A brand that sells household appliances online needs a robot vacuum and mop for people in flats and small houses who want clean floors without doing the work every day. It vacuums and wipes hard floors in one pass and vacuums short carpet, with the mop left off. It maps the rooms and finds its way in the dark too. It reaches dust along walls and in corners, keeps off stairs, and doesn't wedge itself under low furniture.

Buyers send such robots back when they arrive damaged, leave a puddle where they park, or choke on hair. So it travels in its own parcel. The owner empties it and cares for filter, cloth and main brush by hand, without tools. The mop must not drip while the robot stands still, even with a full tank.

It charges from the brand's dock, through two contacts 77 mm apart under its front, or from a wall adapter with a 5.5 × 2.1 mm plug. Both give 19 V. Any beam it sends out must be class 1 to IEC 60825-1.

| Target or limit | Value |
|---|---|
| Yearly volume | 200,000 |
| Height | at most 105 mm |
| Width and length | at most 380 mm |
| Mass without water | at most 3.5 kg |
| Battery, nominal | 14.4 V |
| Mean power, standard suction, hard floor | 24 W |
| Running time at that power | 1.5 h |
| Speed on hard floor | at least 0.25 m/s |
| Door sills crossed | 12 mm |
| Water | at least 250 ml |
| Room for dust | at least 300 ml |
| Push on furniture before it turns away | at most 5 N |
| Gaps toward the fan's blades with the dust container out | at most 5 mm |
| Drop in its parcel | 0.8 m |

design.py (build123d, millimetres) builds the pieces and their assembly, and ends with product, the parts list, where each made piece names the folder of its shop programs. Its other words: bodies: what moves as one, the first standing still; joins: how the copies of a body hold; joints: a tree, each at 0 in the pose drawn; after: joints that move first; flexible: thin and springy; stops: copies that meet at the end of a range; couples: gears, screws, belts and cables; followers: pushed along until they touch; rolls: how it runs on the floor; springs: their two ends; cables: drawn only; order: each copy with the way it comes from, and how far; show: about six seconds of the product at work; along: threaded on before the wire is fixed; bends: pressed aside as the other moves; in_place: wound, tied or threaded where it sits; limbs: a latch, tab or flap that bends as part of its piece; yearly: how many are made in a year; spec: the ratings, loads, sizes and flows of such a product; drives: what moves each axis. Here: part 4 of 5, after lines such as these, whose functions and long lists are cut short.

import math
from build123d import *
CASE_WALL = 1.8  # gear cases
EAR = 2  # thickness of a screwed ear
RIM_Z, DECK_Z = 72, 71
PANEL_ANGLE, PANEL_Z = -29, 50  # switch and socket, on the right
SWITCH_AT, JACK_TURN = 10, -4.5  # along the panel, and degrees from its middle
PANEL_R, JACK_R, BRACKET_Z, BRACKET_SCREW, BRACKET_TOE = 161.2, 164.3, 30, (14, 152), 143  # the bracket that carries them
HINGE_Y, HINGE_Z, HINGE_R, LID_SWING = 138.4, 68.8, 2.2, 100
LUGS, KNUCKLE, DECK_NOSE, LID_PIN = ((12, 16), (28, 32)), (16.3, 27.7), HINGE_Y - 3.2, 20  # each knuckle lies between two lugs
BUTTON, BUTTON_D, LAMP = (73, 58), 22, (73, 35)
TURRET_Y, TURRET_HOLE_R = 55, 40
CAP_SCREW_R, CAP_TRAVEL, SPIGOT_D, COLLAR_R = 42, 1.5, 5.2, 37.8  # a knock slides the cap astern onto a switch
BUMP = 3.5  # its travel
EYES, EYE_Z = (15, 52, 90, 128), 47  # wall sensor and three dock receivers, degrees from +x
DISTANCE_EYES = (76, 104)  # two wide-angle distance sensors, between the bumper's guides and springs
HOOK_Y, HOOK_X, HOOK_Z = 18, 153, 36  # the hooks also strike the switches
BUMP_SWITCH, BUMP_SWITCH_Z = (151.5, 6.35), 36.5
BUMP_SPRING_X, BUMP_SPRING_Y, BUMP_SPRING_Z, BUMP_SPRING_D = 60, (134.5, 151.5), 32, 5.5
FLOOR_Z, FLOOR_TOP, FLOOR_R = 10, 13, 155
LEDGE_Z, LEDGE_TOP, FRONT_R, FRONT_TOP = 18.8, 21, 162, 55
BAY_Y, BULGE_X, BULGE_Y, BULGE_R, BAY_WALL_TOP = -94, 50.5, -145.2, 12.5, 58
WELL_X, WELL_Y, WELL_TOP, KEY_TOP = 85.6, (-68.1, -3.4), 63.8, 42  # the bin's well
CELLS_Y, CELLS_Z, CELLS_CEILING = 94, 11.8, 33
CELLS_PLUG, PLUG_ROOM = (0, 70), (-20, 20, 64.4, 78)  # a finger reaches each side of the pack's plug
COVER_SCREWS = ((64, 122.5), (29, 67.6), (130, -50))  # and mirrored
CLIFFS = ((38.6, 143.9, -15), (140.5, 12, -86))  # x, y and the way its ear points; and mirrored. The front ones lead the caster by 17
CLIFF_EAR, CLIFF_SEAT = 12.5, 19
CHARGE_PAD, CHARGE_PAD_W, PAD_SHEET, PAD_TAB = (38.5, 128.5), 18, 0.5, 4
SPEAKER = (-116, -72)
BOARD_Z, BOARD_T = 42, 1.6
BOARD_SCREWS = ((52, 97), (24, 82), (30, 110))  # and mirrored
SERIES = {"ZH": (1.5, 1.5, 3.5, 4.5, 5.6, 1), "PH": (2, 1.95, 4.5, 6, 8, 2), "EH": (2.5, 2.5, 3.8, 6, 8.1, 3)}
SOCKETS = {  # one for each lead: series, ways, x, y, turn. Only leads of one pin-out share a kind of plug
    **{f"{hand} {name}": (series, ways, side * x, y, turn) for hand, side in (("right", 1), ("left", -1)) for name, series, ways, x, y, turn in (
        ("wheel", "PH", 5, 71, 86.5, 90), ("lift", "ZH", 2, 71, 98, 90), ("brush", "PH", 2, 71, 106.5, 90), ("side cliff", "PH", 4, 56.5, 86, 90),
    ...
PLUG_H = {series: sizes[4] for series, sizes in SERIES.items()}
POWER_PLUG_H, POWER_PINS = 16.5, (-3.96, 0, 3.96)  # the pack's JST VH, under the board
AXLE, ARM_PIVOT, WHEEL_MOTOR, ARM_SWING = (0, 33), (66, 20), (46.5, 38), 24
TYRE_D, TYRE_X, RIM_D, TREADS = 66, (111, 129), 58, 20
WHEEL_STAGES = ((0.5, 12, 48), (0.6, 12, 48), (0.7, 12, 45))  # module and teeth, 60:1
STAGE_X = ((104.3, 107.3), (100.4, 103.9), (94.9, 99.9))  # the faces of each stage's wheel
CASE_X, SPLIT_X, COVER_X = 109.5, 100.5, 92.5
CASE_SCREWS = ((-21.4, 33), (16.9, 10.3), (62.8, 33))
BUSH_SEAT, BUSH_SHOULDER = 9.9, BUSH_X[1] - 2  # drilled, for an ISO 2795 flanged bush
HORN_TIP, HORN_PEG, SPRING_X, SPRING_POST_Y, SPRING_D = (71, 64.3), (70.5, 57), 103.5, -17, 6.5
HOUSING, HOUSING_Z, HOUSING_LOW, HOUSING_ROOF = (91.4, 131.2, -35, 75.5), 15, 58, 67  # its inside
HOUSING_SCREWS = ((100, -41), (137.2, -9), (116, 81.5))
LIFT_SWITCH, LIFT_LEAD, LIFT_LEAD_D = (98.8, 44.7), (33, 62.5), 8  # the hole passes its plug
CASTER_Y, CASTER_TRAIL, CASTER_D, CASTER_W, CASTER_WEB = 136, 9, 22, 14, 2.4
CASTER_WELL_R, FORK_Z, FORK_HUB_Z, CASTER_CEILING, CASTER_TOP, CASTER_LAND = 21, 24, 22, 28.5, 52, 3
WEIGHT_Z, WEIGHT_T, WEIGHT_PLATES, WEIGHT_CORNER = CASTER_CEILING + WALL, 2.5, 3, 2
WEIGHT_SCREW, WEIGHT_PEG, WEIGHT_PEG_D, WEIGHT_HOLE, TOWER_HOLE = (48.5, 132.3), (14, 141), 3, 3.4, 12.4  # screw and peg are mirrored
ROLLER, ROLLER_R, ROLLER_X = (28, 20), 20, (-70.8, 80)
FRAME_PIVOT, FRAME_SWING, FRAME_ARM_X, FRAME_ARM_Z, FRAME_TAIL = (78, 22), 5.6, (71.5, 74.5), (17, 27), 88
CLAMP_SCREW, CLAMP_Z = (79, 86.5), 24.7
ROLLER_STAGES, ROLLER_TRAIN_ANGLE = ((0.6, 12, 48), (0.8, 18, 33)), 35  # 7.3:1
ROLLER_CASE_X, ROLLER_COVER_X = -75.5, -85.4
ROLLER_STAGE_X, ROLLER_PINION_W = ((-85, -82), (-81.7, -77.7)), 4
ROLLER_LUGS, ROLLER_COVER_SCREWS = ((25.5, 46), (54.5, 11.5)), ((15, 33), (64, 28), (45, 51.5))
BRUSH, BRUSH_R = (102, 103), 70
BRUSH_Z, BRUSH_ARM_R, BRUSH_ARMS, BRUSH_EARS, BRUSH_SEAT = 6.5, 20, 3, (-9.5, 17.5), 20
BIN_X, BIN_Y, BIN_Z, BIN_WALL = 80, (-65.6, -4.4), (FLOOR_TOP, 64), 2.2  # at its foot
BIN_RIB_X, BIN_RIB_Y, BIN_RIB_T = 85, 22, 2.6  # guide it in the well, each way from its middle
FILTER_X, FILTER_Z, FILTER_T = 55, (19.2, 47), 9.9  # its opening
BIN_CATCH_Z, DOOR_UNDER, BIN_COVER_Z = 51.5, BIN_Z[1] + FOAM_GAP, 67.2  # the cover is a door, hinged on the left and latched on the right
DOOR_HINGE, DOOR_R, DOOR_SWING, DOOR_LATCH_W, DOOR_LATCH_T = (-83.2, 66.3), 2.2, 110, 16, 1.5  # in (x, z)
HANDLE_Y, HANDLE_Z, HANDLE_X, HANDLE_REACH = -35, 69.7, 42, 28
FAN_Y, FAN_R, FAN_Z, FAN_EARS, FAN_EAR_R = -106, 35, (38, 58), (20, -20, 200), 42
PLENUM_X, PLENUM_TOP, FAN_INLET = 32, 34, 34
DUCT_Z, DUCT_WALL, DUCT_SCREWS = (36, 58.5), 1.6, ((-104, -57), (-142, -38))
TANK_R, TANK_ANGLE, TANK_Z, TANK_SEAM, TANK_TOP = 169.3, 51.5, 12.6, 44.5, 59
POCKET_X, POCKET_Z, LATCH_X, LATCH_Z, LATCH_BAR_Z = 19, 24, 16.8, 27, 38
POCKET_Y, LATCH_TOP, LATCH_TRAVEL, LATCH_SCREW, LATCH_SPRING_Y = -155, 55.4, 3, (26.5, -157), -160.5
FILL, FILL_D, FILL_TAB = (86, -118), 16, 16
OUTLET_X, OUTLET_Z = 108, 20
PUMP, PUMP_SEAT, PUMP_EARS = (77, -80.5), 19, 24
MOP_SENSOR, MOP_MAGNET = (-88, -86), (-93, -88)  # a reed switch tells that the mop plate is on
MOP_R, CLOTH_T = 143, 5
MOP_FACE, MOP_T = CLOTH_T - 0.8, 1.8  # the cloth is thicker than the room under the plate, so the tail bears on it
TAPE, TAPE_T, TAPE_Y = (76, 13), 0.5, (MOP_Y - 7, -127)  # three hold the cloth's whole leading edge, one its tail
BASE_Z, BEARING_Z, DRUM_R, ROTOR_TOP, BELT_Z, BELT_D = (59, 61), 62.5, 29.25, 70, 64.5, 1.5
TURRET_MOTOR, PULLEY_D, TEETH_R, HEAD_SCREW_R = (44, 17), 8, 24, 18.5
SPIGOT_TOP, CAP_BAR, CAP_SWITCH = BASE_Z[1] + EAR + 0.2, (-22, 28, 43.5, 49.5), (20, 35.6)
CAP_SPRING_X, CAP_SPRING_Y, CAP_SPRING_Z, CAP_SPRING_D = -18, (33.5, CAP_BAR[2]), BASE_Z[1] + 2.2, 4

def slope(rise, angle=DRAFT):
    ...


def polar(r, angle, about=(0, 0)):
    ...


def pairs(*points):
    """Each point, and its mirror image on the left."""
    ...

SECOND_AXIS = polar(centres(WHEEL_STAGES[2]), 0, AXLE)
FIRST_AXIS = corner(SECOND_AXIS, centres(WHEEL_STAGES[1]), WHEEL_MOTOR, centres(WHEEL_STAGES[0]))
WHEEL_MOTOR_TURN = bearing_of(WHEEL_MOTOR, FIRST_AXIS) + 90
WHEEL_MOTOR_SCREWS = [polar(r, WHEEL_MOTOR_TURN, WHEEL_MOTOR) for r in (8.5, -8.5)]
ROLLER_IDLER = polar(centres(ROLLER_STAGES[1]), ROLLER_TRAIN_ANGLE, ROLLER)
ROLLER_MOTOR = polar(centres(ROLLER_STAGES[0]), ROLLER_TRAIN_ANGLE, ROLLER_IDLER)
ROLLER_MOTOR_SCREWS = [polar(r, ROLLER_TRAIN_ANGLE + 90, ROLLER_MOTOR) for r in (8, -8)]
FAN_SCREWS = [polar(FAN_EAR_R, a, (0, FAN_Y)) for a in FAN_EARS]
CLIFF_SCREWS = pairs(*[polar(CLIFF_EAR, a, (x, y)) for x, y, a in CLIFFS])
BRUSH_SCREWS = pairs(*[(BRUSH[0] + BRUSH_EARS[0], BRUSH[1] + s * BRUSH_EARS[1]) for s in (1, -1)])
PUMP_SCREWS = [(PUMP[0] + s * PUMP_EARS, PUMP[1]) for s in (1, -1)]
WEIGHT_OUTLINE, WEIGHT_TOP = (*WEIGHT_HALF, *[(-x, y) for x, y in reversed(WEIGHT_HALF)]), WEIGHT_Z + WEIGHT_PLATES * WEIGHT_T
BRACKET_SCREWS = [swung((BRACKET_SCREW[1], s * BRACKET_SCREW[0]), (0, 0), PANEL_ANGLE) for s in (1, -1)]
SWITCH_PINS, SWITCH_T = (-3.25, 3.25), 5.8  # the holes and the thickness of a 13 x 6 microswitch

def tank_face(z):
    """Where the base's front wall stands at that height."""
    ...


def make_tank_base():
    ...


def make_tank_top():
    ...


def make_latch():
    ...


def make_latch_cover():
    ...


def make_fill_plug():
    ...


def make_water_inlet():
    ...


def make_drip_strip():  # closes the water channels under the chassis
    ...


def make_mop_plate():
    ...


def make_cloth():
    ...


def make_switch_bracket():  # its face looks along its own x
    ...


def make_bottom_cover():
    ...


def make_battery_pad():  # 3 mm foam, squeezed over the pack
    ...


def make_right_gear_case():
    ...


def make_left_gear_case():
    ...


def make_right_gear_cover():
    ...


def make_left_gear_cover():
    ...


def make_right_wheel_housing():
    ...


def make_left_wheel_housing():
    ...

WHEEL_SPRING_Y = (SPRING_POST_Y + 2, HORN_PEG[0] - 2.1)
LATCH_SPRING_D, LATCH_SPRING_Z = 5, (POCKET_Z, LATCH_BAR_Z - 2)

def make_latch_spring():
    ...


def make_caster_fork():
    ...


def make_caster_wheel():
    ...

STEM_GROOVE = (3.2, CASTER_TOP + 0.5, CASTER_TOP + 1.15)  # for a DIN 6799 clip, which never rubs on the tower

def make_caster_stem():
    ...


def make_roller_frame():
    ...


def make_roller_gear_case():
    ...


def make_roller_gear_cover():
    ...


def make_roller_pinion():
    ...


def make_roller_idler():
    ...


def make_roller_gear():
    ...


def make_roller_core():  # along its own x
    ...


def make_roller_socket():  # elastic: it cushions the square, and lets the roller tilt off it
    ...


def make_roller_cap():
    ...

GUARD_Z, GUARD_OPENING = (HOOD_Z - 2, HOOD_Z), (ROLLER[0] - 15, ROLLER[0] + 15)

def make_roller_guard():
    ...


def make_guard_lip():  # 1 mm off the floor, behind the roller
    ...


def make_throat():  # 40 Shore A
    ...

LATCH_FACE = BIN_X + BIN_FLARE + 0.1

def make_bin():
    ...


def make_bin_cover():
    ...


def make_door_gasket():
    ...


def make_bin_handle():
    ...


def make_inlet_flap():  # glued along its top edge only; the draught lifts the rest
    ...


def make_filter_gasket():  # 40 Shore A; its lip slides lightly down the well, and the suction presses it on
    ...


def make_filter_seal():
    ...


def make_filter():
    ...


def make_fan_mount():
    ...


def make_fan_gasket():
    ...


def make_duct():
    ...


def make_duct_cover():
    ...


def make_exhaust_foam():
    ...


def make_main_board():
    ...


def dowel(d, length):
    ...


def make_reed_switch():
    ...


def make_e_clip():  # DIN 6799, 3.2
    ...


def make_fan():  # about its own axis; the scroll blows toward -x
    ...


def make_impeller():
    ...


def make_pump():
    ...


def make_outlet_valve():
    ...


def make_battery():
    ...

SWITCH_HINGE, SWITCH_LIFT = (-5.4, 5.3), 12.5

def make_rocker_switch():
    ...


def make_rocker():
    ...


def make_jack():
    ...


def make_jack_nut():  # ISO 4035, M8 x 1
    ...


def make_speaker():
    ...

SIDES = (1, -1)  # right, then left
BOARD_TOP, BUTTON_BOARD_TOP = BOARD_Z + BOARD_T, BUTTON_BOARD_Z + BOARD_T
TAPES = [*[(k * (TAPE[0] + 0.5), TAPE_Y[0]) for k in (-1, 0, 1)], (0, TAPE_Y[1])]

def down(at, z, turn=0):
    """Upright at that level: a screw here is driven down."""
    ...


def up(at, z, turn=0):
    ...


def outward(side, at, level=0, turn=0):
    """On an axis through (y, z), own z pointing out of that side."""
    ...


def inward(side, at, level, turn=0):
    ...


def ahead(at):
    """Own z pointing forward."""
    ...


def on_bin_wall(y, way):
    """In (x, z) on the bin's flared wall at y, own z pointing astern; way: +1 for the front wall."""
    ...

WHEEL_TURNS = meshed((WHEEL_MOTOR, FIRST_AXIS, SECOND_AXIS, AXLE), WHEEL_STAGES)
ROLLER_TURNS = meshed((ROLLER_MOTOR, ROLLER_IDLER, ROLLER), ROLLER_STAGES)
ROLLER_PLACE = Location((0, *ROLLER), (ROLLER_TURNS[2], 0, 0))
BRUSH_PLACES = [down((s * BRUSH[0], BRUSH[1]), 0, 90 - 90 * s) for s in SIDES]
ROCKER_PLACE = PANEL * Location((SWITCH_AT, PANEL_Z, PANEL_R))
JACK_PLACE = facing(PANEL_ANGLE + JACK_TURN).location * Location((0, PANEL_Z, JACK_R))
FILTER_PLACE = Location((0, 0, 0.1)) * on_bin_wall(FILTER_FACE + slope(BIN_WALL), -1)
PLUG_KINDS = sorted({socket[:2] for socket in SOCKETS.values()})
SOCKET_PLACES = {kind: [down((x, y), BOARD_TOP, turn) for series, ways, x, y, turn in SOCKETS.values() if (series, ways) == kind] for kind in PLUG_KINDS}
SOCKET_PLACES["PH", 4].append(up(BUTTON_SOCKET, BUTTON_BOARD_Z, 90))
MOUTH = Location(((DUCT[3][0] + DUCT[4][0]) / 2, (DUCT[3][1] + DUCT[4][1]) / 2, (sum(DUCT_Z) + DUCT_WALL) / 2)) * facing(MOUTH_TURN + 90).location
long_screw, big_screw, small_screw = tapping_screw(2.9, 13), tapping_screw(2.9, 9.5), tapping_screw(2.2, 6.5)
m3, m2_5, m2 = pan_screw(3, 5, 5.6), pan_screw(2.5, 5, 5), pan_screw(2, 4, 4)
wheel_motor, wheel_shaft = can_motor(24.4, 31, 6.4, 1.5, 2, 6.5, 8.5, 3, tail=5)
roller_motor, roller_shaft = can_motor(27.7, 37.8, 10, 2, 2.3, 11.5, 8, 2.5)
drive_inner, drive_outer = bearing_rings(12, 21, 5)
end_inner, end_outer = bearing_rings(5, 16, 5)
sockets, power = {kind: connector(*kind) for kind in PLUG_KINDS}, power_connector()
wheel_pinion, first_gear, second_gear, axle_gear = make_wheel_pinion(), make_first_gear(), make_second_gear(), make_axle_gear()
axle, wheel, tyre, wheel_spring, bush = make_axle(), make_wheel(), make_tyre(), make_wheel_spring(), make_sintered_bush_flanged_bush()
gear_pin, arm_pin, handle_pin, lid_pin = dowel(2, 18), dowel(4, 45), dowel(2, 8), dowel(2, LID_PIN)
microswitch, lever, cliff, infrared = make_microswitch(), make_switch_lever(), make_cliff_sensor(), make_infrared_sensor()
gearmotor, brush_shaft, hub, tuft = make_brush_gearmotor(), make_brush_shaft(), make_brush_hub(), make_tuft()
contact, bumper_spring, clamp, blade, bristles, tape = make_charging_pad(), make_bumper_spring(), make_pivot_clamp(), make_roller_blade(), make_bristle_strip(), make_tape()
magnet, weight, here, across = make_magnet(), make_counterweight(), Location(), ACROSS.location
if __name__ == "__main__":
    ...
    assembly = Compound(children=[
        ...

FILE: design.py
        # the wheel modules
        here * make_right_wheel_housing(),  # Right wheel housing-1
        here * make_left_wheel_housing(),  # Left wheel housing-1
        *[up((s * x, y), HOUSING_Z - EAR) * big_screw for s in SIDES for x, y in HOUSING_SCREWS],  # Housing screw
        *[outward(s, ARM_PIVOT, HOUSING[0] - 2.4) * arm_pin for s in SIDES],  # Arm pin
        across * make_right_gear_case(),  # Right gear case-1
        across * make_left_gear_case(),  # Left gear case-1
        across * make_right_gear_cover(),  # Right gear cover-1
        across * make_left_gear_cover(),  # Left gear cover-1
        *[inward(s, at, SPLIT_X - EAR) * small_screw for s in SIDES for at in CASE_SCREWS],  # Gear cover screw
        *[inward(s, WHEEL_MOTOR, CASE_X, WHEEL_MOTOR_TURN) * wheel_motor for s in SIDES],  # Wheel motor
        *[inward(s, WHEEL_MOTOR, CASE_X) * wheel_shaft for s in SIDES],  # Wheel motor shaft
        *[inward(s, at, CASE_X - CASE_WALL) * m3 for s in SIDES for at in WHEEL_MOTOR_SCREWS],  # Wheel motor screw
        *[outward(s, WHEEL_MOTOR, STAGE_X[0][0] - 0.3) * wheel_pinion for s in SIDES],  # Wheel pinion
        *[outward(s, at, COVER_X - 0.2) * gear_pin for s in SIDES for at in (FIRST_AXIS, SECOND_AXIS)],  # Gear pin
        *[outward(s, FIRST_AXIS, 0, WHEEL_TURNS[1]) * first_gear for s in SIDES],  # First gear
        *[outward(s, SECOND_AXIS, 0, WHEEL_TURNS[2]) * second_gear for s in SIDES],  # Second gear
        *[outward(s, AXLE, 0, WHEEL_TURNS[3]) * axle_gear for s in SIDES],  # Axle gear
        *[outward(s, AXLE, BUSH_SHOULDER) * bush for s in SIDES],  # Axle bush
        *[outward(s, AXLE) * axle for s in SIDES],  # Axle
        *[outward(s, AXLE) * wheel for s in SIDES],  # Wheel
        *[outward(s, AXLE) * tyre for s in SIDES],  # Tyre
        *[ahead((s * SPRING_X, WHEEL_SPRING_Y[0], HORN_PEG[1])) * wheel_spring for s in SIDES],  # Wheel spring
        # the caster
        down((0, CASTER_Y), 0) * make_caster_fork(),  # Caster fork-1
        down((0, CASTER_Y), 0) * make_caster_stem(),  # Caster stem-1
        down((0, CASTER_Y), STEM_GROOVE[1] + 0.02) * make_e_clip(),  # Caster clip-1
        outward(1, (CASTER_Y - CASTER_TRAIL, CASTER_D / 2)) * make_caster_wheel(),  # Caster wheel-1
        outward(1, (CASTER_Y - CASTER_TRAIL, CASTER_D / 2), -10) * dowel(3, 20),  # Caster pin-1
        *[down((0, 0), WEIGHT_Z + k * WEIGHT_T) * weight for k in range(WEIGHT_PLATES)],  # Counterweight
        *[down(at, WEIGHT_TOP) * long_screw for at in pairs(WEIGHT_SCREW)],  # Counterweight screw
        # the roller unit
        here * make_roller_frame(),  # Roller frame-1
        *[down(at, CLAMP_Z) * clamp for at in pairs(CLAMP_SCREW)],  # Pivot clamp
        *[down(at, CLAMP_Z + EAR) * big_screw for at in pairs(CLAMP_SCREW)],  # Clamp screw
        across * make_roller_gear_case(),  # Roller gear case-1
        *[inward(1, at, ROLLER_CASE_X - CASE_WALL) * small_screw for at in ROLLER_LUGS],  # Roller case screw
        across * make_roller_gear_cover(),  # Roller gear cover-1
        *[inward(1, at, ROLLER_COVER_X - CASE_WALL) * small_screw for at in ROLLER_COVER_SCREWS],  # Roller cover screw
        inward(1, ROLLER_MOTOR, ROLLER_CASE_X, ROLLER_TRAIN_ANGLE + 90) * roller_motor,  # Roller motor-1
        inward(1, ROLLER_MOTOR, ROLLER_CASE_X) * roller_shaft,  # Roller motor shaft-1
        *[inward(1, at, ROLLER_CASE_X - CASE_WALL) * m2_5 for at in ROLLER_MOTOR_SCREWS],  # Roller motor screw
        outward(1, ROLLER_MOTOR, ROLLER_STAGE_X[0][0] - 0.1) * make_roller_pinion(),  # Roller pinion-1
        outward(1, ROLLER_IDLER, ROLLER_CASE_X - 12) * dowel(2, 12),  # Idler pin-1
        outward(1, ROLLER_IDLER, 0, ROLLER_TURNS[1]) * make_roller_idler(),  # Roller idler-1
        outward(1, ROLLER, 0, ROLLER_TURNS[2]) * make_roller_gear(),  # Roller gear-1
        outward(1, ROLLER, ROLLER_X[0] - 5.5) * drive_inner,  # Drive bearing inner-1
        outward(1, ROLLER, ROLLER_X[0] - 5.5) * drive_outer,  # Drive bearing outer-1
        ROLLER_PLACE * make_roller_core(),  # Roller core-1
        outward(1, ROLLER, ROLLER_X[0], ROLLER_TURNS[2]) * make_roller_socket(),  # Roller socket-1
        *[ROLLER_PLACE * Location((0, 0, 0), (a, 0, 0)) * blade for a in (0, 180)],  # Roller blade
        *[ROLLER_PLACE * Location((0, 0, 0), (a, 0, 0)) * bristles for a in (90, 270)],  # Bristle strip
        outward(1, ROLLER, ROLLER_X[1] - 5) * end_inner,  # End bearing inner-1
        outward(1, ROLLER, ROLLER_X[1] - 5) * end_outer,  # End bearing outer-1
        across * make_roller_cap(),  # Roller cap-1
        here * make_roller_guard(),  # Roller guard-1
        down((0, GUARD_OPENING[0] - 5.2), GUARD_Z[0] - 2) * make_guard_lip(),  # Guard lip-1
        here * make_throat(),  # Throat-1
        # the side brushes
        *[place * gearmotor for place in BRUSH_PLACES],  # Brush gearmotor
        *[place * brush_shaft for place in BRUSH_PLACES],  # Brush shaft
        *[down(at, BRUSH_SEAT + EAR) * big_screw for at in BRUSH_SCREWS],  # Gearmotor screw
        *[place * hub for place in BRUSH_PLACES],  # Brush hub
        *[place * down((0, 0), 0, 360 * k / BRUSH_ARMS) * tuft for place in BRUSH_PLACES for k in range(BRUSH_ARMS)],  # Tuft
        *[up(at, BRUSH_Z - 1.5) * small_screw for at in pairs(BRUSH)],  # Brush screw
        # the bin and the air way
        here * make_bin(),  # Bin-1
        here * make_bin_cover(),  # Bin cover-1
        here * make_bin_handle(),  # Bin handle-1
        *[outward(s, (HANDLE_Y, HANDLE_Z), HANDLE_X - 4.8) * handle_pin for s in SIDES],  # Handle pin
        up((0, 2 * HANDLE_Y), DOOR_UNDER) * make_door_gasket(),  # Door gasket-1
        *[ahead((DOOR_HINGE[0], HANDLE_Y + s * (BIN_RIB_Y + BIN_RIB_T / 2 - 4) - 4, DOOR_HINGE[1])) * handle_pin for s in SIDES],  # Door pin
        on_bin_wall(BIN_Y[1] - BIN_WALL - slope(BIN_WALL), 1) * make_inlet_flap(),  # Inlet flap-1
        on_bin_wall(BIN_Y[0], -1) * make_filter_gasket(),  # Filter gasket-1
        FILTER_PLACE * make_filter(),  # Filter-1
        FILTER_PLACE * Location((0, 0, FILTER_T)) * make_filter_seal(),  # Filter seal-1
        here * make_fan_mount(),  # Fan mount-1
        down((0, FAN_Y), PLENUM_TOP + 2) * make_fan_gasket(),  # Fan gasket-1
        down((0, FAN_Y), 0) * make_fan(),  # Fan-1
        down((0, FAN_Y), 0) * make_impeller(),  # Impeller-1
        *[down(at, FAN_Z[0] + EAR) * long_screw for at in FAN_SCREWS],  # Fan screw
        here * make_duct(),  # Duct-1
        here * make_duct_cover(),  # Duct cover-1
        MOUTH * make_exhaust_foam(),  # Exhaust foam-1
        *[down(at, DUCT_Z[0] + DUCT_WALL) * big_screw for at in DUCT_SCREWS],  # Duct screw
        # the tank, the water feed and the mop
        here * make_tank_base(),  # Tank base-1
        here * make_tank_top(),  # Tank top-1
        here * make_latch(),  # Latch-1
        down((0, LATCH_SPRING_Y), POCKET_Z) * make_latch_spring(),  # Latch spring-1
        here * make_latch_cover(),  # Latch cover-1
        *[down(at, LATCH_TOP + 1.6) * small_screw for at in pairs(LATCH_SCREW)],  # Latch screw
        down(FILL, 0) * make_fill_plug(),  # Fill plug-1
        ahead((OUTLET_X, tank_face(OUTLET_Z), OUTLET_Z)) * make_outlet_valve(),  # Outlet valve-1
        ahead((OUTLET_X, BAY_Y + 2.6 - slope(OUTLET_Z - 4 - FLOOR_Z), OUTLET_Z)) * make_water_inlet(),  # Water inlet-1
        down(PUMP, 0) * make_pump(),  # Pump-1
        *[down(at, PUMP_SEAT + EAR) * small_screw for at in PUMP_SCREWS],  # Pump screw
        down((0, 0), FLOOR_Z) * make_drip_strip(),  # Drip strip-1
        here * make_mop_plate(),  # Mop plate-1
        down(MOP_MAGNET, MOP_FACE + MOP_T) * magnet,  # Mop magnet-1
        down(MOP_SENSOR, FLOOR_TOP) * make_reed_switch(),  # Mop sensor-1
        *[down(at, CLOTH_T + TAPE_T) * tape for at in TAPES],  # Hook tape
        *[down(at, CLOTH_T) * tape for at in TAPES],  # Loop tape
        here * make_cloth(),  # Cloth-1
        # supply, board and sensors
        down((0, CELLS_Y), CELLS_Z) * make_battery(),  # Battery-1
        up((0, CELLS_Y), CELLS_CEILING) * make_battery_pad(),  # Battery pad-1
        here * make_bottom_cover(),  # Bottom cover-1
        *[up(at, FLOOR_Z - 0.2) * small_screw for at in pairs(*COVER_SCREWS)],  # Cover screw
        *[down(at, FLOOR_Z) * contact for at in pairs(CHARGE_PAD)],  # Charging pad
        down((0, 0), 0, PANEL_ANGLE) * make_switch_bracket(),  # Switch bracket-1
        *[down(at, BRACKET_Z + EAR) * small_screw for at in BRACKET_SCREWS],  # Bracket screw
        ROCKER_PLACE * make_rocker_switch(),  # Rocker switch-1
        ROCKER_PLACE * make_rocker(),  # Rocker-1
        JACK_PLACE * make_jack(),  # Charging socket-1
        JACK_PLACE * Location((0, 0, -EAR - 4), (0, 0, 30)) * make_jack_nut(),  # Socket nut-1
        down(SPEAKER, FLOOR_TOP) * make_speaker(),  # Speaker-1
        *[down((s * x, y), 0, turn if s > 0 else 180 - turn) * cliff for x, y, turn in CLIFFS for s in SIDES],  # Cliff sensor
        *[down(at, CLIFF_SEAT + EAR) * small_screw for at in CLIFF_SCREWS],  # Cliff screw
        down((0, 0), BOARD_Z) * make_main_board(),  # Main board-1
        *[down(at, BOARD_TOP) * small_screw for at in pairs(*BOARD_SCREWS)],  # Board screw
        *[place * sockets["PH", 2][0] for place in SOCKET_PLACES["PH", 2]],  # Two way header
        *[place * sockets["PH", 2][1] for place in SOCKET_PLACES["PH", 2]],  # Two way plug
        *[place * sockets["PH", 3][0] for place in SOCKET_PLACES["PH", 3]],  # Three way header
        *[place * sockets["PH", 3][1] for place in SOCKET_PLACES["PH", 3]],  # Three way plug
        *[place * sockets["PH", 4][0] for place in SOCKET_PLACES["PH", 4]],  # Four way header
        *[place * sockets["PH", 4][1] for place in SOCKET_PLACES["PH", 4]],  # Four way plug
        *[place * sockets["PH", 5][0] for place in SOCKET_PLACES["PH", 5]],  # Five way header
        *[place * sockets["PH", 5][1] for place in SOCKET_PLACES["PH", 5]],  # Five way plug
        *[place * sockets["PH", 6][0] for place in SOCKET_PLACES["PH", 6]],  # Six way header
        *[place * sockets["PH", 6][1] for place in SOCKET_PLACES["PH", 6]],  # Six way plug
        *[place * sockets["ZH", 2][0] for place in SOCKET_PLACES["ZH", 2]],  # Small two way header
        *[place * sockets["ZH", 2][1] for place in SOCKET_PLACES["ZH", 2]],  # Small two way plug
        *[place * sockets["ZH", 3][0] for place in SOCKET_PLACES["ZH", 3]],  # Small three way header
        *[place * sockets["ZH", 3][1] for place in SOCKET_PLACES["ZH", 3]],  # Small three way plug
        *[place * sockets["EH", 2][0] for place in SOCKET_PLACES["EH", 2]],  # Large two way header
        *[place * sockets["EH", 2][1] for place in SOCKET_PLACES["EH", 2]],  # Large two way plug
        *[place * sockets["EH", 3][0] for place in SOCKET_PLACES["EH", 3]],  # Large three way header
        *[place * sockets["EH", 3][1] for place in SOCKET_PLACES["EH", 3]],  # Large three way plug
        *[place * sockets["EH", 4][0] for place in SOCKET_PLACES["EH", 4]],  # Large four way header
        *[place * sockets["EH", 4][1] for place in SOCKET_PLACES["EH", 4]],  # Large four way plug
        up(CELLS_PLUG, BOARD_Z) * power[0],  # Battery header-1
        up(CELLS_PLUG, BOARD_Z) * power[1],  # Battery plug-1
    ])


# The product

WHITE, GREY, BLACK, SMOKE = "#f4f4f4 plastic", "#55585c plastic", "black plastic", "#1c2837 plastic"
UP, DOWN, RIGHT, LEFT, FORE, AFT = [0, 0, 1], [0, 0, -1], [1, 0, 0], [-1, 0, 0], [0, 1, 0], [0, -1, 0]
WAYS, SERIES_WORDS = {2: "two", 3: "three", 4: "four", 5: "five", 6: "six"}, {"ZH": "small ", "PH": "", "EH": "large "}
PLUG_NAMES = {(series, ways): f"{SERIES_WORDS[series]}{WAYS[ways]} way".capitalize() for series, ways in PLUG_KINDS}
HANDS = (("right", 1, 1), ("left", -1, 2))  # name, side and copy number


def made(name, material, finish, **more):
    return {name: {"folder": name.lower().replace(" ", "_"), "material": material, "finish": finish, **more}}


def unit(sold_as, **parts):
    """A bought unit: each of its parts with material, finish, grams and, if it has any, tapped holes."""
    return {name.replace("_", " "): {"bought": sold_as, "material": material, "finish": finish, "grams": grams, **(more[0] if more else {})}
            for name, (material, finish, grams, *more) in parts.items()}


def stock(size, *names, **more):
    return {name: {"bought": size, **more} for name in names}


def knurled_pin(name, d, length):
    grams = round(7.85e-3 * math.pi / 4 * d**2 * length, 2)
    return stock(f"hardened stainless dowel pin {d} x {length}, knurled at one end", name, material="stainless steel 420", finish="stainless steel", grams=grams)


def tapped(d, pitch, x):
    return {"threads": [{"male": False, "d": d, "pitch": pitch, "from": [s * x, 0, 0], "to": [s * x, 0, -4]} for s in SIDES]}


def one(*names):
    return [f"{name}-1" for name in names]


def some(name, count, group=1):
    """The copies of the first (or second) lot of that many."""
    return [f"{name}-{(group - 1) * count + k + 1}" for k in range(count)]


def put(copies, way=None, travel=30):
    return {"put": [copies] if isinstance(copies, str) else copies, **({"from": way, "travel": travel} if way else {})}


def joint(name, kind, on, at, axis, travel=None, **more):
    return {"name": name, "type": kind, "on": on, "moves": name, "at": list(at), "axis": axis, **({"range": travel} if travel else {}), **more}

def lead(d, finish, *points, aside=(0, 0)):
    """A cable through points (x, y, z), or (x, y, z, body) where it isn't on the frame; or so far beside and above them."""
    spots = [Vector(p[:3]) for p in points]
    chords = [(b - a).normalized() for a, b in zip(spots, spots[1:])]
    ways = [chords[0], *[(a + b).normalized() for a, b in zip(chords, chords[1:])], chords[-1]]
    across, through = Vector(1, 0.3, 0.1), []
    for point, spot, way in zip(points, spots, ways):
        across = (across - way * across.dot(way)).normalized()
        at = spot + across * aside[0] + way.cross(across) * aside[1]
        through.append([point[3] if len(point) > 3 else "frame", [round(v, 2) for v in at], [round(v, 3) for v in way]])
    return {"d": d, "finish": finish, "through": through}


def tube(*controls, steps=12):
    """A water tube in the fair curve that this control polygon gives: it runs straight onto the spigots at its ends."""
    path = Bezier(*controls)
    stations = [k / steps for k in range(steps + 1)]
    return {"d": 5, "finish": "clear", "through": [["frame", [round(v, 2) for v in path @ t], [round(v, 3) for v in path % t]] for t in stations]}


def cores(count, d, *points):
    """A round bundle: supply, return, and its signal cores."""
    r = d / 2 / math.sin(math.pi / count)
    return [lead(d, f"{colour} rubber", *points, aside=polar(r, 360 * k / count)) for k, colour in enumerate(("red", "black", "yellow", "blue", "white", "green")[:count])]


def into(socket, rise=4):
    """The last points of a lead that ends in that plug of the main board."""
    series, _, x, y, _ = SOCKETS[socket]
    return (x, y, BOARD_TOP + PLUG_H["PH"] + rise), (x, y, BOARD_TOP + PLUG_H[series])


def round_the_wheel(side, z, x=137.5):
    """From behind a wheel housing, along its outside and over its low front corner."""
    return [(side * x, -30, z), (side * x, 16, z), (side * (x - 1), 30, 63), (side * 122, 62, 63), (side * 115, 81, 62), (side * 88, 88, 60)]


def wheel_module(hand, s, k):
    case, cover, housing, side = f"{hand.title()} gear case-1", f"{hand.title()} gear cover-1", f"{hand.title()} wheel housing-1", [s, 0, 0]
    inside, arm, switch = [-s, 0, 0], f"{hand} arm", [f"Microswitch-{k + 2}", f"Switch lever-{k + 2}"]
    motor, shaft, pinion, first, second, gear, axle, bush, wheel, tyre, spring, pin = (f"{name}-{k}" for name in (
        "Wheel motor", "Wheel motor shaft", "Wheel pinion", "First gear", "Second gear", "Axle gear", "Axle", "Axle bush", "Wheel", "Tyre", "Wheel spring", "Arm pin"))
    pins, motor_screws, cover_screws = some("Gear pin", 2, k), some("Wheel motor screw", 2, k), some("Gear cover screw", 3, k)
    train = [f"{hand} wheel", f"{hand} second gear", f"{hand} first gear", f"{hand} wheel motor"]
    return {
        "bodies": {arm: [case, cover, motor, bush, *pins, *motor_screws, *cover_screws], train[0]: [axle, gear, wheel, tyre], train[1]: [second], train[2]: [first],
                   train[3]: [shaft, pinion], f"{hand} lift switch": [switch[1]]},
        "joins": [[pin, housing, "press"], [switch[0], housing, "stake"], [bush, case, "press"], *[[p, case, "press"] for p in pins], [pinion, shaft, "press"],
                  [gear, axle, "press"], [wheel, axle, "press"], [tyre, wheel, "overmould"]],
        "joints": [joint(arm, "hinge", "frame", (s * CASE_X, *ARM_PIVOT), RIGHT, [0, ARM_SWING], lifted=True),
                   *[joint(name, "hinge", arm, (s * x, *at), LEFT) for name, x, at in zip(train, (sum(TYRE_X) / 2, SPLIT_X, STAGE_X[0][0], CASE_X), (AXLE, SECOND_AXIS, FIRST_AXIS, WHEEL_MOTOR))],
                   joint(f"{hand} lift switch", "hinge", "frame", (s * (LIFT_SWITCH[0] + SWITCH_HINGE[0]), LIFT_SWITCH[1] + SWITCH_HINGE[1], HOUSING_ROOF - SWITCH_T / 2), [0, 0, -s], [0, 10.5])],
        "stops": [{"joint": arm, "at": 0, "between": [cover, housing]}, {"joint": arm, "at": ARM_SWING, "between": [case, housing]}],
        "couples": [{"follows": follows, "drive": drive, "ratio": -large / small, "between": pair}
                    for drive, follows, (_, small, large), pair in zip(train, train[1:], WHEEL_STAGES[::-1], ([second, gear], [first, second], [pinion, first]))],
        "followers": [{"joint": f"{hand} lift switch", "between": [switch[1], case], "toward": -1}],
        "springs": [{"copy": spring, "from": ["frame", [s * SPRING_X, WHEEL_SPRING_Y[0], HORN_PEG[1]]], "to": [arm, [s * SPRING_X, WHEEL_SPRING_Y[1], HORN_PEG[1]]]}],
        "drives": [{"joint": train[0], "by": [motor, shaft], "rated": 0.2, "peak": 0.58, "speed": 520}],
        "order": [{"group": f"{hand} axle", "steps": [put(gear), put(axle, side)]},
                  {"group": f"{hand} tyred wheel", "steps": [put(wheel), {"put": [tyre], "in_place": "poured"}]},  # the tyre is injected over the wheel in a second mould
                  {"group": f"{hand} drive", "steps": [
                      put(case), put(bush, side), put([motor, shaft], side, 40), put(motor_screws, inside), put(pinion, inside), put(pins, inside), put(first, inside), put(second, inside),
                      put(f"@{hand} axle", inside, 50), put(cover, inside), put(cover_screws, inside), put(f"@{hand} tyred wheel", side, 50)]},
                  # the spring is hung on its post; with the arm pinned and dropped, a hook draws its other loop onto the horn through the front window
                  {"group": f"{hand} module", "steps": [put(housing), put(switch, DOWN, 60), put(spring, DOWN, 60), put(f"@{hand} drive", DOWN, 70), put(pin, side, 50)]}],
        "cables": [*cores(5, 1.1, (s * 142.2, WHEEL_MOTOR[0], WHEEL_MOTOR[1] + 9.5, arm), (s * 142, 44, 56), (s * 134, 50, 63), (s * 119, 66, 63.5), (s * 113, 81, 62),
                        (s * 86, 85, 59), *into(f"{hand} wheel")),
                   *cores(2, 1, (s * LIFT_SWITCH[0], LIFT_SWITCH[1] - 5, 64), (s * 97, LIFT_LEAD[0] + 1, 63.5), (s * 90, *LIFT_LEAD), (s * 86, 37, 61), (s * 86.5, 60, 60),
                        (s * 84, 88, 57), *into(f"{hand} lift")),
                   *cores(2, 1, (s * 90, 103, 43.6), (s * 89, 104, 50), (s * 79, 106, 57), *into(f"{hand} brush")),
                   *cores(4, 0.8, (s * CLIFFS[0][0], CLIFFS[0][1], 21), (s * 39, 142, 36), (s * 38, 134, 52), *into(f"{hand} front cliff")),
                   *cores(4, 0.8, (s * CLIFFS[1][0], CLIFFS[1][1], 21), (s * 141.5, 13, 44), (s * 142, 24, 60), (s * 129, 62, 63), (s * 114, 86, 63), (s * 72, 84, 63), *into(f"{hand} side cliff")),
                   *cores(2, 1, (s * BUMP_SWITCH[0], BUMP_SWITCH[1] - 5, BUMP_SWITCH_Z + SWITCH_T / 2), (s * 150.5, -3, 43), (s * 147, -1, 52), (s * 145.5, 24, 61), (s * 132, 62, 63),
                          (s * 112, 98, 60), (s * 72, 111, 61), *into(f"{hand} bumper")),
                   lead(1.5, "red rubber" if s > 0 else "black rubber", (s * CHARGE_PAD[0], CHARGE_PAD[1] + 8, FLOOR_TOP + 0.4), (s * 35, 136.5, 22), (s * 33, 141, 31),
                        (s * 32, 141, 41), (s * 22, 135, 47), (s * 10, 132, 50), *into("pads"))]}


def side_brush(hand, s, k):
    name, tufts = f"{hand} brush", some("Tuft", BRUSH_ARMS, k)
    return {"bodies": {name: [f"Brush shaft-{k}", f"Brush hub-{k}", f"Brush screw-{k}", *tufts], f"{hand} bumper switch": [f"Switch lever-{k}"]},
            "joins": [*[[t, f"Brush hub-{k}", "glue"] for t in tufts], [f"Microswitch-{k}", "Chassis-1", "stake"]],
            "joints": [joint(name, "hinge", "frame", (s * BRUSH[0], BRUSH[1], FLOOR_TOP), [0, 0, s]),
                       joint(f"{hand} bumper switch", "hinge", "frame", (s * (BUMP_SWITCH[0] + SWITCH_HINGE[0]), BUMP_SWITCH[1] + SWITCH_HINGE[1], BUMP_SWITCH_Z + SWITCH_T / 2), [0, 0, -s], [0, 10.5])],
            "followers": [{"joint": f"{hand} bumper switch", "between": [f"Switch lever-{k}", "Bumper-1"], "toward": -1}],
            "springs": [{"copy": f"Bumper spring-{k}", "from": ["frame", [s * BUMP_SPRING_X, BUMP_SPRING_Y[0], BUMP_SPRING_Z]], "to": ["bumper", [s * BUMP_SPRING_X, BUMP_SPRING_Y[1], BUMP_SPRING_Z]]}],
            "drives": [{"joint": name, "by": [f"Brush gearmotor-{k}", f"Brush shaft-{k}"], "rated": 0.03, "peak": 0.1, "speed": 900}],
            "order": [{"group": f"{hand} whisk", "steps": [put(f"Brush hub-{k}"), *[put(t, [*polar(1, 90 - 90 * s + 360 * n / BRUSH_ARMS), 0], 15) for n, t in enumerate(tufts)]]}]}


def both_sides(key):
    return [item for build in (wheel_module, side_brush) for hand in HANDS for item in build(*hand).get(key, [])]


PANEL_WAY, JACK_WAY = [*polar(1, PANEL_ANGLE), 0], [*polar(1, PANEL_ANGLE + JACK_TURN), 0]
ROLLER_WAYS = [[0, *polar(1, ROLLER_TURNS[2] + a)] for a in (0, 180, 90, 270)]
ROLLER_STRIPS = some("Roller blade", 2) + some("Bristle strip", 2)
HEADERS = [(f"{PLUG_NAMES[kind]} header-{k + 1}", f"{PLUG_NAMES[kind]} plug-{k + 1}") for kind, places in SOCKET_PLACES.items() for k in range(len(places))]
BUTTON_HEADER = next(pair for pair in HEADERS if pair[0] == f"Four way header-{len(SOCKET_PLACES['PH', 4])}")
EYE_ROUTES = {"wall": [(138, 52, 62), (124, 80, 62), (100, 113, 57), (66, 133, 54), (42, 135, 54)], "right dock": [(68, 135, 51), (42, 138, 51), (24, 133, 53)],
              "front dock": [(7.5, 139, 51)], "left dock": [(-68, 135, 52), (-42, 136, 53)],
              **{f"{hand} distance": [(s * 45, 139, 46), (s * 44.2, 129, 49), (s * 44.2, 122, 51)] for hand, s, _ in HANDS}}
MAIN_HEADERS = [pair for pair in HEADERS if pair != BUTTON_HEADER]
BATTERY_HEADER, SCANNER_HEADER = one("Battery header", "Battery plug"), one("Side header", "Side plug")
CAP_SWITCH_PARTS = ["Microswitch-5", "Switch lever-5"]


def on_turret(x, y, z):
    return x, TURRET_Y + y, z


product = {
    "name": "Robot vacuum and mop with laser turret",
    "yearly": 200000,
    "pieces": {
        **made("Chassis", "PC-ABS", BLACK, set=True), **made("Top shell", "ABS", "#e4e2e1 plastic"), **made("Lid", "ABS", WHITE), **made("Turret cap", "PC-ABS", WHITE),
        **made("Button", "ABS", WHITE), **made("Light guide", "PC", "clear"), **made("Bumper", "ABS", "#e4e2e1 plastic"), **made("Bumper pad", "TPE", "black rubber"),
        **made("Bumper window", "PC", "#2a2a2e plastic"), **made("Bumper strip", "ABS", BLACK), **made("Bottom cover", "ABS", BLACK), **made("Battery pad", "foam", "dark grey foam"),
        **made("Switch bracket", "ABS", BLACK), **made("Charging pad", "brass C260", "nickel", set=True), **made("Counterweight", "galvanised steel DX51D", "zinc steel"),
        **made("Rangefinder base", "PC-ABS", BLACK, set=True), **made("Turret rotor", "PC-ABS", BLACK), **made("Turret hood", "PC-ABS", BLACK), **made("Turret pulley", "acetal (POM)", WHITE),
        **made("Right wheel housing", "ABS", GREY, set=True), **made("Left wheel housing", "ABS", GREY, set=True),
        **made("Right gear case", "PA6-GF30", BLACK), **made("Left gear case", "PA6-GF30", BLACK),
        **made("Right gear cover", "PA6", BLACK), **made("Left gear cover", "PA6", BLACK),
        **made("Wheel pinion", "PA6", WHITE), **made("First gear", "acetal (POM)", WHITE), **made("Second gear", "PA6", WHITE), **made("Axle gear", "acetal (POM)", WHITE),
        **made("Axle", "cold-heading steel C10C", "zinc steel"), **made("Wheel", "ABS", BLACK), **made("Tyre", "TPE", "dark grey rubber"),
        **made("Wheel spring", "spring steel", "steel"), **made("Bumper spring", "spring steel", "steel"), **made("Latch spring", "stainless steel 304", "stainless steel"),
        **made("Cap spring", "spring steel", "steel"),
        **made("Caster fork", "PA6", BLACK), **made("Caster wheel", "acetal (POM)", WHITE), **made("Caster stem", "cold-heading steel C10C", "zinc steel"),
        **made("Roller frame", "ABS", GREY), **made("Pivot clamp", "ABS", GREY), **made("Roller gear case", "PA6-GF30", BLACK), **made("Roller gear cover", "PA6", BLACK),
        **made("Roller pinion", "acetal (POM)", WHITE), **made("Roller idler", "PA6", WHITE), **made("Roller gear", "acetal (POM)", WHITE), **made("Roller core", "ABS", GREY),
        **made("Roller socket", "TPU", "grey rubber"), **made("Roller blade", "rubber NR", "#2f7fc1 rubber"), **made("Roller cap", "acetal (POM)", GREY), **made("Roller guard", "ABS", GREY),
        **made("Guard lip", "rubber NR", "grey rubber"), **made("Throat", "rubber EPDM", "black rubber"), **made("Brush hub", "TPU", "black rubber"),
        **made("Bin", "ABS", "clear"), **made("Bin cover", "ABS", "clear"), **made("Bin handle", "ABS", WHITE), **made("Inlet flap", "rubber NR", "grey rubber", flexible=True),
        **made("Filter gasket", "rubber EPDM", "black rubber"), **made("Filter seal", "foam", "dark grey foam"), **made("Door gasket", "foam", "dark grey foam"),
        **made("Fan mount", "ABS", GREY), **made("Fan gasket", "foam", "dark grey foam"), **made("Duct", "ABS", BLACK),
        **made("Duct cover", "ABS", BLACK), **made("Exhaust foam", "foam", "black foam"),
        **made("Tank base", "PC", SMOKE), **made("Tank top", "PC", SMOKE), **made("Latch", "acetal (POM)", "#252d36 plastic"), **made("Latch cover", "ABS", "#252d36 plastic"),
        **made("Fill plug", "silicone", "#2a5fd0 rubber"), **made("Water inlet", "ABS", WHITE),
        **made("Drip strip", "ABS", BLACK), **made("Mop plate", "ABS", "#252d36 plastic"), **made("Cloth", "fabric", "#2f6fae fabric"),
        **made("Main board", "FR4", "green"), **made("Button board", "FR4", "green"), **made("Rangefinder board", "FR4", "green"),
        **stock("TAPPING 2.9x13", "Shell screw", "Fan screw", "Counterweight screw"),
        **stock("TAPPING 2.9x9.5", "Turret screw", "Housing screw", "Clamp screw", "Gearmotor screw", "Duct screw"),
        **stock("TAPPING 2.2x6.5", "Button board screw", "Laser screw", "Strip screw", "Gear cover screw", "Roller case screw", "Roller cover screw", "Brush screw",
                "Pump screw", "Cover screw", "Bracket screw", "Cliff screw", "Board screw", "Hood screw", "Rangefinder board screw"),
        **stock("TAPPING 2.2x6.5", "Latch screw", finish="stainless steel"), **stock("MAGNET 5x2", "Lid magnet", "Mop magnet"),
        # the motors' screws come with a locking patch
        **stock("ISO7045 M3x5", "Wheel motor screw"), **stock("ISO7045 M2.5x5", "Roller motor screw"), **stock("ISO7045 M2x4", "Turret motor screw"),
        **knurled_pin("Lid pin", 2, LID_PIN), **knurled_pin("Arm pin", 4, 45), **knurled_pin("Gear pin", 2, 18), **knurled_pin("Idler pin", 2, 12),
        **knurled_pin("Handle pin", 2, 8), **knurled_pin("Door pin", 2, 8), **knurled_pin("Caster pin", 3, 20), **stock("DIN6799 3.2", "Caster clip"),
        **stock("BEARING 6803", "Turret bearing inner", "Turret bearing outer"), **stock("BEARING 6801", "Drive bearing inner", "Drive bearing outer"),
        **stock("BEARING 625", "End bearing inner", "End bearing outer"), **stock("JACK 5.5x2.1", "Charging socket"), **stock("ISO4035 M8x1", "Socket nut"),
        **unit("flanged sintered bush 6 x 10 x 10, flange 14 x 2", Axle_bush=("sintered bronze", "bronze", 4.31)),
        **unit("self-closing silicone cross-slit valve for a 7 mm hole", Outlet_valve=("silicone", "grey rubber", 0.25)),
        **unit("brushed DC motor 370, 14.4 V, 8000 rpm, stall 0.028 N m at 2.1 A, with knurled shaft and 8-pole Hall encoder",
               Wheel_motor=("steel", "zinc steel", 54, tapped(3, 0.5, 8.5)), Wheel_motor_shaft=("steel", "steel", 1)),
        **unit("carbon-brush DC motor RS-385, 14.4 V, 9200 rpm at 0.007 N m, with knurled shaft", Roller_motor=("steel", "zinc steel", 75, tapped(2.5, 0.45, 8)), Roller_motor_shaft=("steel", "steel", 1.5)),
        **unit("flat DC motor RF-300, 5 V, 1900 rpm at 0.0005 N m", Turret_motor=("steel", "zinc steel", 21.6, tapped(2, 0.4, 8.5)), Turret_motor_shaft=("steel", "steel", 0.4)),
        **unit("side brush gear motor, 14.4 V, 40:1, 150 rpm, 0.03 N m", Brush_gearmotor=("steel", "zinc steel", 48), Brush_shaft=("acetal (POM)", WHITE, 1)),
        **unit("brushless fan motor with centrifugal impeller and driver, 14.4 V 26 W, 15000 rpm", Fan=("PC-ABS", WHITE, 125), Impeller=("PC", GREY, 15)),
        **unit("micro diaphragm water pump with check valves, 12 V 1 W", Pump=("PP", WHITE, 24)),
        **unit("lithium-ion battery pack 4S1P 18650, 14.4 V 2600 mAh, with protection and thermistor", Battery=("lithium-ion", "blue plastic", 205)),
        **unit("laser triangulation sensor module, 785 nm class 1, 5 V 1 W, with its power receiving coil, rectifier and infrared data lamp",
               Laser_module=("PC", BLACK, 32), Turning_coil=("ferrite", "copper", 1.2)),
        **unit("wireless power transmitter coil on a ferrite core 12.8 x 6.5, 24 uH, 1.5 W", Fixed_coil=("ferrite", "copper", 3.5)),
        **unit("moulded reed switch sensor with lead, normally open, 14 x 3", Mop_sensor=("pbt", BLACK, 0.4)),
        **unit("slotted optical sensor for board mounting, 5 V, open collector", Light_gate=("PC", BLACK, 0.3)),
        **unit("round rubber drive belt 1.5 mm, endless, 195 long", Turret_belt=("rubber NBR", "black rubber", 0.4, {"flexible": True})),
        **unit("subminiature microswitch with lever, 13 x 6, 3 A", Microswitch=("pbt", BLACK, 0.5), Switch_lever=("stainless steel 301", "stainless steel", 0.1)),
        **unit("rectangular rocker switch 21 x 15, cut-out 19.2 x 13, 1-pole, 6 A", Rocker_switch=("pa66", BLACK, 2.8), Rocker=("pa66", "#5a5553 plastic", 0.9)),
        **unit("surface-mount push-button switch 6 x 6 x 5, 1.6 N", Tactile_switch=("pa6", BLACK, 0.25), Tactile_plunger=("pom", GREY, 0.03)),
        **unit("infrared cliff sensor module, 3.3 V", Cliff_sensor=("PC", BLACK, 2.5)),
        **unit("infrared dock and wall sensor module, 3.3 V", Infrared_sensor=("PC", BLACK, 1.5)),
        **unit("wide-angle infrared distance sensor module, 60 degree field, class 1, 3.3 V 0.1 W, serial output", Distance_sensor=("PC", BLACK, 1.5)),
        **unit("mylar voice speaker 28 x 5, 8 ohm, 1 W", Speaker=("zinc steel", "zinc steel", 5.5)),
        **unit("pleated H11 filter cartridge with mesh, 120 x 36 x 10", Filter=("paper", WHITE, 14)),
        **unit("nylon strip brush 149 x 10.6", Bristle_strip=("PA6", BLACK, 2)),
        **unit("nylon bristle tuft 3 x 57", Tuft=("PA6", BLACK, 0.4)),
        **unit("hook-and-loop tape 76 x 13", Hook_tape=("fabric", "grey fabric", 0.4), Loop_tape=("fabric", "grey fabric", 0.4)),
        **unit("JST VH connector, 3 way, 10 A", Battery_header=("pa66", WHITE, 0.9), Battery_plug=("pa66", WHITE, 0.9)),
        **unit("JST PH connector, 6 way, side entry, 2 A", Side_header=("pa66", WHITE, 0.5), Side_plug=("pa66", WHITE, 0.36)),
        **{name: part for (series, ways), word in PLUG_NAMES.items() for name, part in unit(
            f"JST {series} connector, {ways} way, {SERIES[series][-1]} A",
            **{f"{word} {half}": ("pa66", WHITE, round(grams * SERIES[series][0] * ways, 2)) for half, grams in (("header", 0.04), ("plug", 0.03))}).items()}},
    "bodies": {
        "frame": one("Chassis"),
        "cap": one("Turret cap"), "cap switch": CAP_SWITCH_PARTS[1:],
        "lid": ["Lid-1", "Lid magnet-2"], "button": one("Button", "Tactile plunger"), "rocker": one("Rocker"), "bumper": one("Bumper", "Bumper pad", "Bumper window"),
        "turret": one("Turret rotor", "Turret hood", "Laser module", "Turret bearing outer", "Turning coil") + some("Laser screw", 2) + some("Hood screw", 2),
        "turret motor": one("Turret motor shaft", "Turret pulley"),
        "caster": one("Caster fork", "Caster stem", "Caster clip", "Caster pin"), "caster wheel": one("Caster wheel"),
        "roller frame": one("Roller frame", "Roller gear case", "Roller gear cover", "Roller motor", "Idler pin", "Drive bearing outer", "End bearing inner", "Roller cap", "Roller guard", "Guard lip")
        + some("Roller case screw", 2) + some("Roller cover screw", 3) + some("Roller motor screw", 2),
        "roller": one("Roller core", "Roller socket", "Roller gear", "Drive bearing inner", "End bearing outer") + ROLLER_STRIPS,
        "roller idler": one("Roller idler"), "roller motor": one("Roller motor shaft", "Roller pinion"), "fan": one("Impeller"),
        "bin": one("Bin", "Filter", "Filter seal", "Filter gasket", "Inlet flap"), "handle": one("Bin handle"),
        "door": one("Bin cover", "Door gasket") + some("Handle pin", 2) + some("Door pin", 2),
        "tank": one("Tank base", "Tank top", "Latch cover", "Latch spring", "Fill plug", "Outlet valve", "Mop plate", "Mop magnet", "Cloth") + some("Latch screw", 2)
        + some("Hook tape", len(TAPES)) + some("Loop tape", len(TAPES)),
        "latch": one("Latch"),
        **{name: copies for build in (wheel_module, side_brush) for hand in HANDS for name, copies in build(*hand)["bodies"].items()}},
    "joins": [
        *[[*one(a, b), how] for a, b, how in (
            ("Light guide", "Top shell", "glue"), ("Tactile switch", "Button board", "solder"),
            ("Turret bearing inner", "Rangefinder base", "press"), ("Turret bearing outer", "Turret rotor", "press"), ("Turret pulley", "Turret motor shaft", "press"),
            ("Fixed coil", "Rangefinder base", "glue"), ("Light gate", "Rangefinder board", "solder"), ("Side header", "Rangefinder board", "solder"),
            ("Battery header", "Main board", "solder"), ("Lid magnet", "Top shell", "glue"), ("Mop magnet", "Mop plate", "glue"), ("Mop sensor", "Chassis", "glue"),
            ("Bumper pad", "Bumper", "glue"), ("Bumper window", "Bumper", "glue"), ("Caster stem", "Caster fork", "press"), ("Caster pin", "Caster fork", "snap"),
            ("Idler pin", "Roller gear case", "press"), ("Drive bearing outer", "Roller gear case", "press"), ("Drive bearing inner", "Roller gear", "press"),
            ("Roller pinion", "Roller motor shaft", "press"), ("Roller socket", "Roller core", "glue"), ("End bearing outer", "Roller core", "press"),
            ("End bearing inner", "Roller cap", "press"), ("Roller guard", "Roller frame", "snap"), ("Guard lip", "Roller guard", "glue"), ("Throat", "Chassis", "glue"),
            ("Mop plate", "Tank base", "snap"), ("Door gasket", "Bin cover", "glue"), ("Filter seal", "Filter", "glue"),
            ("Inlet flap", "Bin", "glue"), ("Filter gasket", "Bin", "glue"), ("Fan gasket", "Fan mount", "glue"), ("Duct cover", "Duct", "weld"),
            ("Exhaust foam", "Duct", "glue"), ("Tank top", "Tank base", "weld"), ("Fill plug", "Tank top", "press"), ("Outlet valve", "Tank base", "press"),
            ("Water inlet", "Chassis", "glue"), ("Drip strip", "Chassis", "weld"), ("Battery pad", "Chassis", "glue"),
            ("Speaker", "Chassis", "glue"), ("Rocker switch", "Switch bracket", "snap"))],
        *[[strip, "Roller core-1", "glue"] for strip in ROLLER_STRIPS], *[[pin, "Bin cover-1", "press"] for pin in some("Handle pin", 2) + some("Door pin", 2)],
        *[[pin, "Top shell-1", "press"] for pin in some("Lid pin", 2)], ["Lid magnet-2", "Lid-1", "glue"], [CAP_SWITCH_PARTS[0], "Rangefinder base-1", "stake"],
        *[[tape, "Mop plate-1", "glue"] for tape in some("Hook tape", len(TAPES))], *[[tape, "Cloth-1", "sew"] for tape in some("Loop tape", len(TAPES))],
        *[[contact, "Chassis-1", "stake"] for contact in some("Charging pad", 2)],
        *[[eye, "Chassis-1", "glue"] for eye in some("Infrared sensor", len(EYES)) + some("Distance sensor", len(DISTANCE_EYES))],
        *[[header, "Main board-1", "solder"] for header, _ in MAIN_HEADERS], [BUTTON_HEADER[0], "Button board-1", "solder"],
        *both_sides("joins")],
    "joints": [
        joint("lid", "hinge", "frame", (0, HINGE_Y, HINGE_Z), LEFT, [0, LID_SWING], holds_by="hand"),  # the magnets keep it shut with 3 N, and its weight open past centre
        joint("button", "slide", "frame", (*BUTTON, DECK_Z), DOWN, [0, 0.25], holds_by=one("Tactile switch", "Tactile plunger")),
        joint("rocker", "hinge", "frame", (ROCKER_PLACE * Location((0, 0, 1))).position, DOWN, [0, 20], holds_by=one("Rocker switch", "Rocker")),
        joint("bumper", "slide", "frame", (0, FRONT_R, HOOK_Z), AFT, [0, BUMP]),  # a glancing knock skews it about its guides onto the switch of that side
        joint("turret", "hinge", "frame", (0, TURRET_Y, BELT_Z), UP),
        joint("cap", "slide", "frame", (0, TURRET_Y, SPIGOT_TOP), AFT, [0, CAP_TRAVEL]),
        joint("cap switch", "hinge", "frame", on_turret(CAP_SWITCH[0] + SWITCH_HINGE[0], CAP_SWITCH[1] + SWITCH_HINGE[1], BASE_Z[1] + SWITCH_T / 2), DOWN, [0, 10.5]),
        joint("turret motor", "hinge", "frame", (TURRET_MOTOR[0], TURRET_Y + TURRET_MOTOR[1], BASE_Z[0]), UP),
        joint("caster", "hinge", "frame", (0, CASTER_Y, CASTER_CEILING), UP),
        joint("caster wheel", "hinge", "caster", (0, CASTER_Y - CASTER_TRAIL, CASTER_D / 2), LEFT),
        joint("roller frame", "hinge", "frame", (0, *FRAME_PIVOT), LEFT, [0, FRAME_SWING]),
        joint("roller", "hinge", "roller frame", (0, *ROLLER), LEFT),  # it turns as the wheels do, and flicks dirt astern, over the lip and up to the throat
        joint("roller idler", "hinge", "roller frame", (ROLLER_STAGE_X[0][1], *ROLLER_IDLER), LEFT),
        joint("roller motor", "hinge", "roller frame", (ROLLER_CASE_X, *ROLLER_MOTOR), LEFT),
        joint("fan", "hinge", "frame", (0, FAN_Y, FAN_Z[1]), UP),
        joint("bin", "slide", "frame", (0, HANDLE_Y, FLOOR_TOP), UP, [0, 70], comes_out=True, holds_by="hand", after={"lid": LID_SWING}),  # weight, seals and lid keep it in
        joint("door", "hinge", "bin", (DOOR_HINGE[0], HANDLE_Y, DOOR_HINGE[1]), AFT, [0, DOOR_SWING], holds_by=one("Bin cover", "Bin"), after={"lid": LID_SWING, "bin": 70, "door latch": 6}),
        joint("handle", "hinge", "door", (0, HANDLE_Y, HANDLE_Z), LEFT, [0, 180], holds_by="hand", after={"lid": LID_SWING}),
        joint("tank", "slide", "frame", (0, BULGE_Y, TANK_SEAM), AFT, [0, 70], comes_out=True, after={"latch": LATCH_TRAVEL}),
        joint("latch", "slide", "tank", (0, LATCH_SPRING_Y, LATCH_BAR_Z), DOWN, [0, LATCH_TRAVEL]),
        *both_sides("joints")],
    "stops": [
        {"joint": "lid", "at": 0, "between": one("Lid", "Top shell")}, {"joint": "lid", "at": LID_SWING, "between": one("Lid", "Top shell")},
        {"joint": "bumper", "at": 0, "between": one("Bumper", "Chassis")}, {"joint": "bumper", "at": BUMP, "between": one("Bumper", "Chassis")},
        {"joint": "roller frame", "at": 0, "between": one("Roller frame", "Chassis")}, {"joint": "roller frame", "at": FRAME_SWING, "between": one("Roller frame", "Chassis")},
        {"joint": "latch", "at": 0, "between": one("Latch", "Latch cover")}, {"joint": "latch", "at": LATCH_TRAVEL, "between": one("Latch", "Tank base")},
        *[{"joint": "cap", "at": at, "between": one("Turret cap", "Rangefinder base")} for at in (0, CAP_TRAVEL)], {"joint": "door", "at": DOOR_SWING, "between": one("Bin cover", "Bin")},
        *both_sides("stops")],
    "limbs": [{"name": "door latch", "of": "Bin cover-1", "box": [[LATCH_FACE - 0.05, HANDLE_Y - DOOR_LATCH_W, KEY_TOP], [WELL_X, HANDLE_Y + DOOR_LATCH_W, DOOR_UNDER - 0.5]],
               "at": [LATCH_FACE + DOOR_LATCH_T / 2, HANDLE_Y, DOOR_UNDER - 0.5], "axis": AFT, "range": [0, 6], "after": {"lid": LID_SWING, "bin": 70}}],
    "couples": [
        {"follows": "turret motor", "drive": "turret", "between": one("Turret pulley", "Turret rotor"), "belt": "Turret belt-1"},
        {"follows": "roller idler", "drive": "roller", "ratio": -ROLLER_STAGES[1][2] / ROLLER_STAGES[1][1], "between": one("Roller idler", "Roller gear")},
        {"follows": "roller motor", "drive": "roller idler", "ratio": -ROLLER_STAGES[0][2] / ROLLER_STAGES[0][1], "between": one("Roller pinion", "Roller idler")},
        *both_sides("couples")],
    "followers": [{"joint": "cap switch", "between": [CAP_SWITCH_PARTS[1], "Turret cap-1"], "toward": -1}, *both_sides("followers")],
    "bends": [one("Throat", "Roller frame")],
    "springs": [{"copy": "Latch spring-1", "from": ["tank", [0, LATCH_SPRING_Y, LATCH_SPRING_Z[0]]], "to": ["latch", [0, LATCH_SPRING_Y, LATCH_SPRING_Z[1]]]},
                {"copy": "Cap spring-1", **{end: [body, on_turret(CAP_SPRING_X, y, CAP_SPRING_Z)] for end, body, y in zip(("from", "to"), ("frame", "cap"), CAP_SPRING_Y)}},
                *both_sides("springs")],
    "drives": [
        {"joint": "turret", "by": one("Turret motor", "Turret motor shaft"), "rated": 0.003, "peak": 0.015, "speed": 1800},
        {"joint": "roller", "by": one("Roller motor", "Roller motor shaft"), "rated": 0.045, "peak": 0.15, "speed": 7500},
        {"joint": "fan", "by": one("Fan", "Impeller"), "rated": 0.012, "peak": 0.02, "speed": 90000},
        *both_sides("drives")],
    "rolls": {"along": FORE, "wheels": [["right wheel", "Tyre-1"], ["left wheel", "Tyre-2"], ["caster wheel", "Caster wheel-1"]]},
    # Rails. Pack: 14.4 V, 3.8 A at full suction and 7.2 A with every motor stalled, on a 10 A plug that also carries its thermistor, through a slow 8 A fuse
    # and a transistor that the rocker switch turns on; so the rocker cuts every drive.
    # Charge: 19 V from the pads or the socket. A BQ24650 gives 0.6 A up to 16.8 V, between 0 and 45 deg C, by itself: with the rocker off, or a flat pack, too.
    # Logic: from the pack or, through diodes, from pads or socket. 5 V, 2 A step-down converter: rangefinder and speaker.
    # 3.3 V, 2 A step-down converter: mapping computer with its radio, motor processor, gyroscope and sensors.
    # Wheel motors and roller motor: a DRV8870 bridge each, whose shunt limits it to 1.1 A and 1.8 A. The wheels' Hall encoders share their five way plugs.
    # Side brush motors (0.4 A stalled) and pump (0.1 A, pulsed down to 12 V): a low-side transistor and a diode each. The processor reads all five motors' shunts, and stops one that is tangled.
    # Fan, 1.8 A: its own driver, with speed input and tacho output on its four way plug.
    # Rangefinder: its board drives the coil and the turret motor (0.1 A), and reads data lamp, light gate and cap switch; one six way lead.
    # Cliff sensors, dock receivers, wall sensor, distance sensors, bumper, lift and mop switches, and the button board: inputs, each on a plug of its own, one wire to a contact.
    # No lead fits where it would do harm: switches have two way ZH plugs and the speaker a three way one; side brushes and pump two way PH;
    # pads and socket two way EH, the roller motor three way EH and the fan four way EH.
    "cables": [
        # the pack's lead lies slack along its edge, so that the pack comes out far enough to be unplugged
        *cores(3, 1.6, (62, 77.2, 30.7), (42, 77.2, 30.7), (21, 77.2, 30.5), (14, 71, 27), (10, 70, 19.5), (2, 70, 19.5), (*CELLS_PLUG, BOARD_Z - POWER_PLUG_H)),
        *cores(2, 1, (128.5, -59.7, PANEL_Z), (125, -54, 51), (129, -46, 53), (137, -40, 54), *round_the_wheel(1, 54), *into("switch")),
        *cores(2, 1, (*polar(JACK_R - 13, PANEL_ANGLE + JACK_TURN), PANEL_Z), (118, -77, 53), (120, -52, 57), (136, -42, 57), *round_the_wheel(1, 57), *into("jack")),
        *cores(4, 1.2, (16, -100, 61.8), (26, -92, 64), (56, -80, 63), (100, -76, 61), (122, -48, 60.5), (136, -41, 60.5), *round_the_wheel(1, 60.5), *into("fan")),
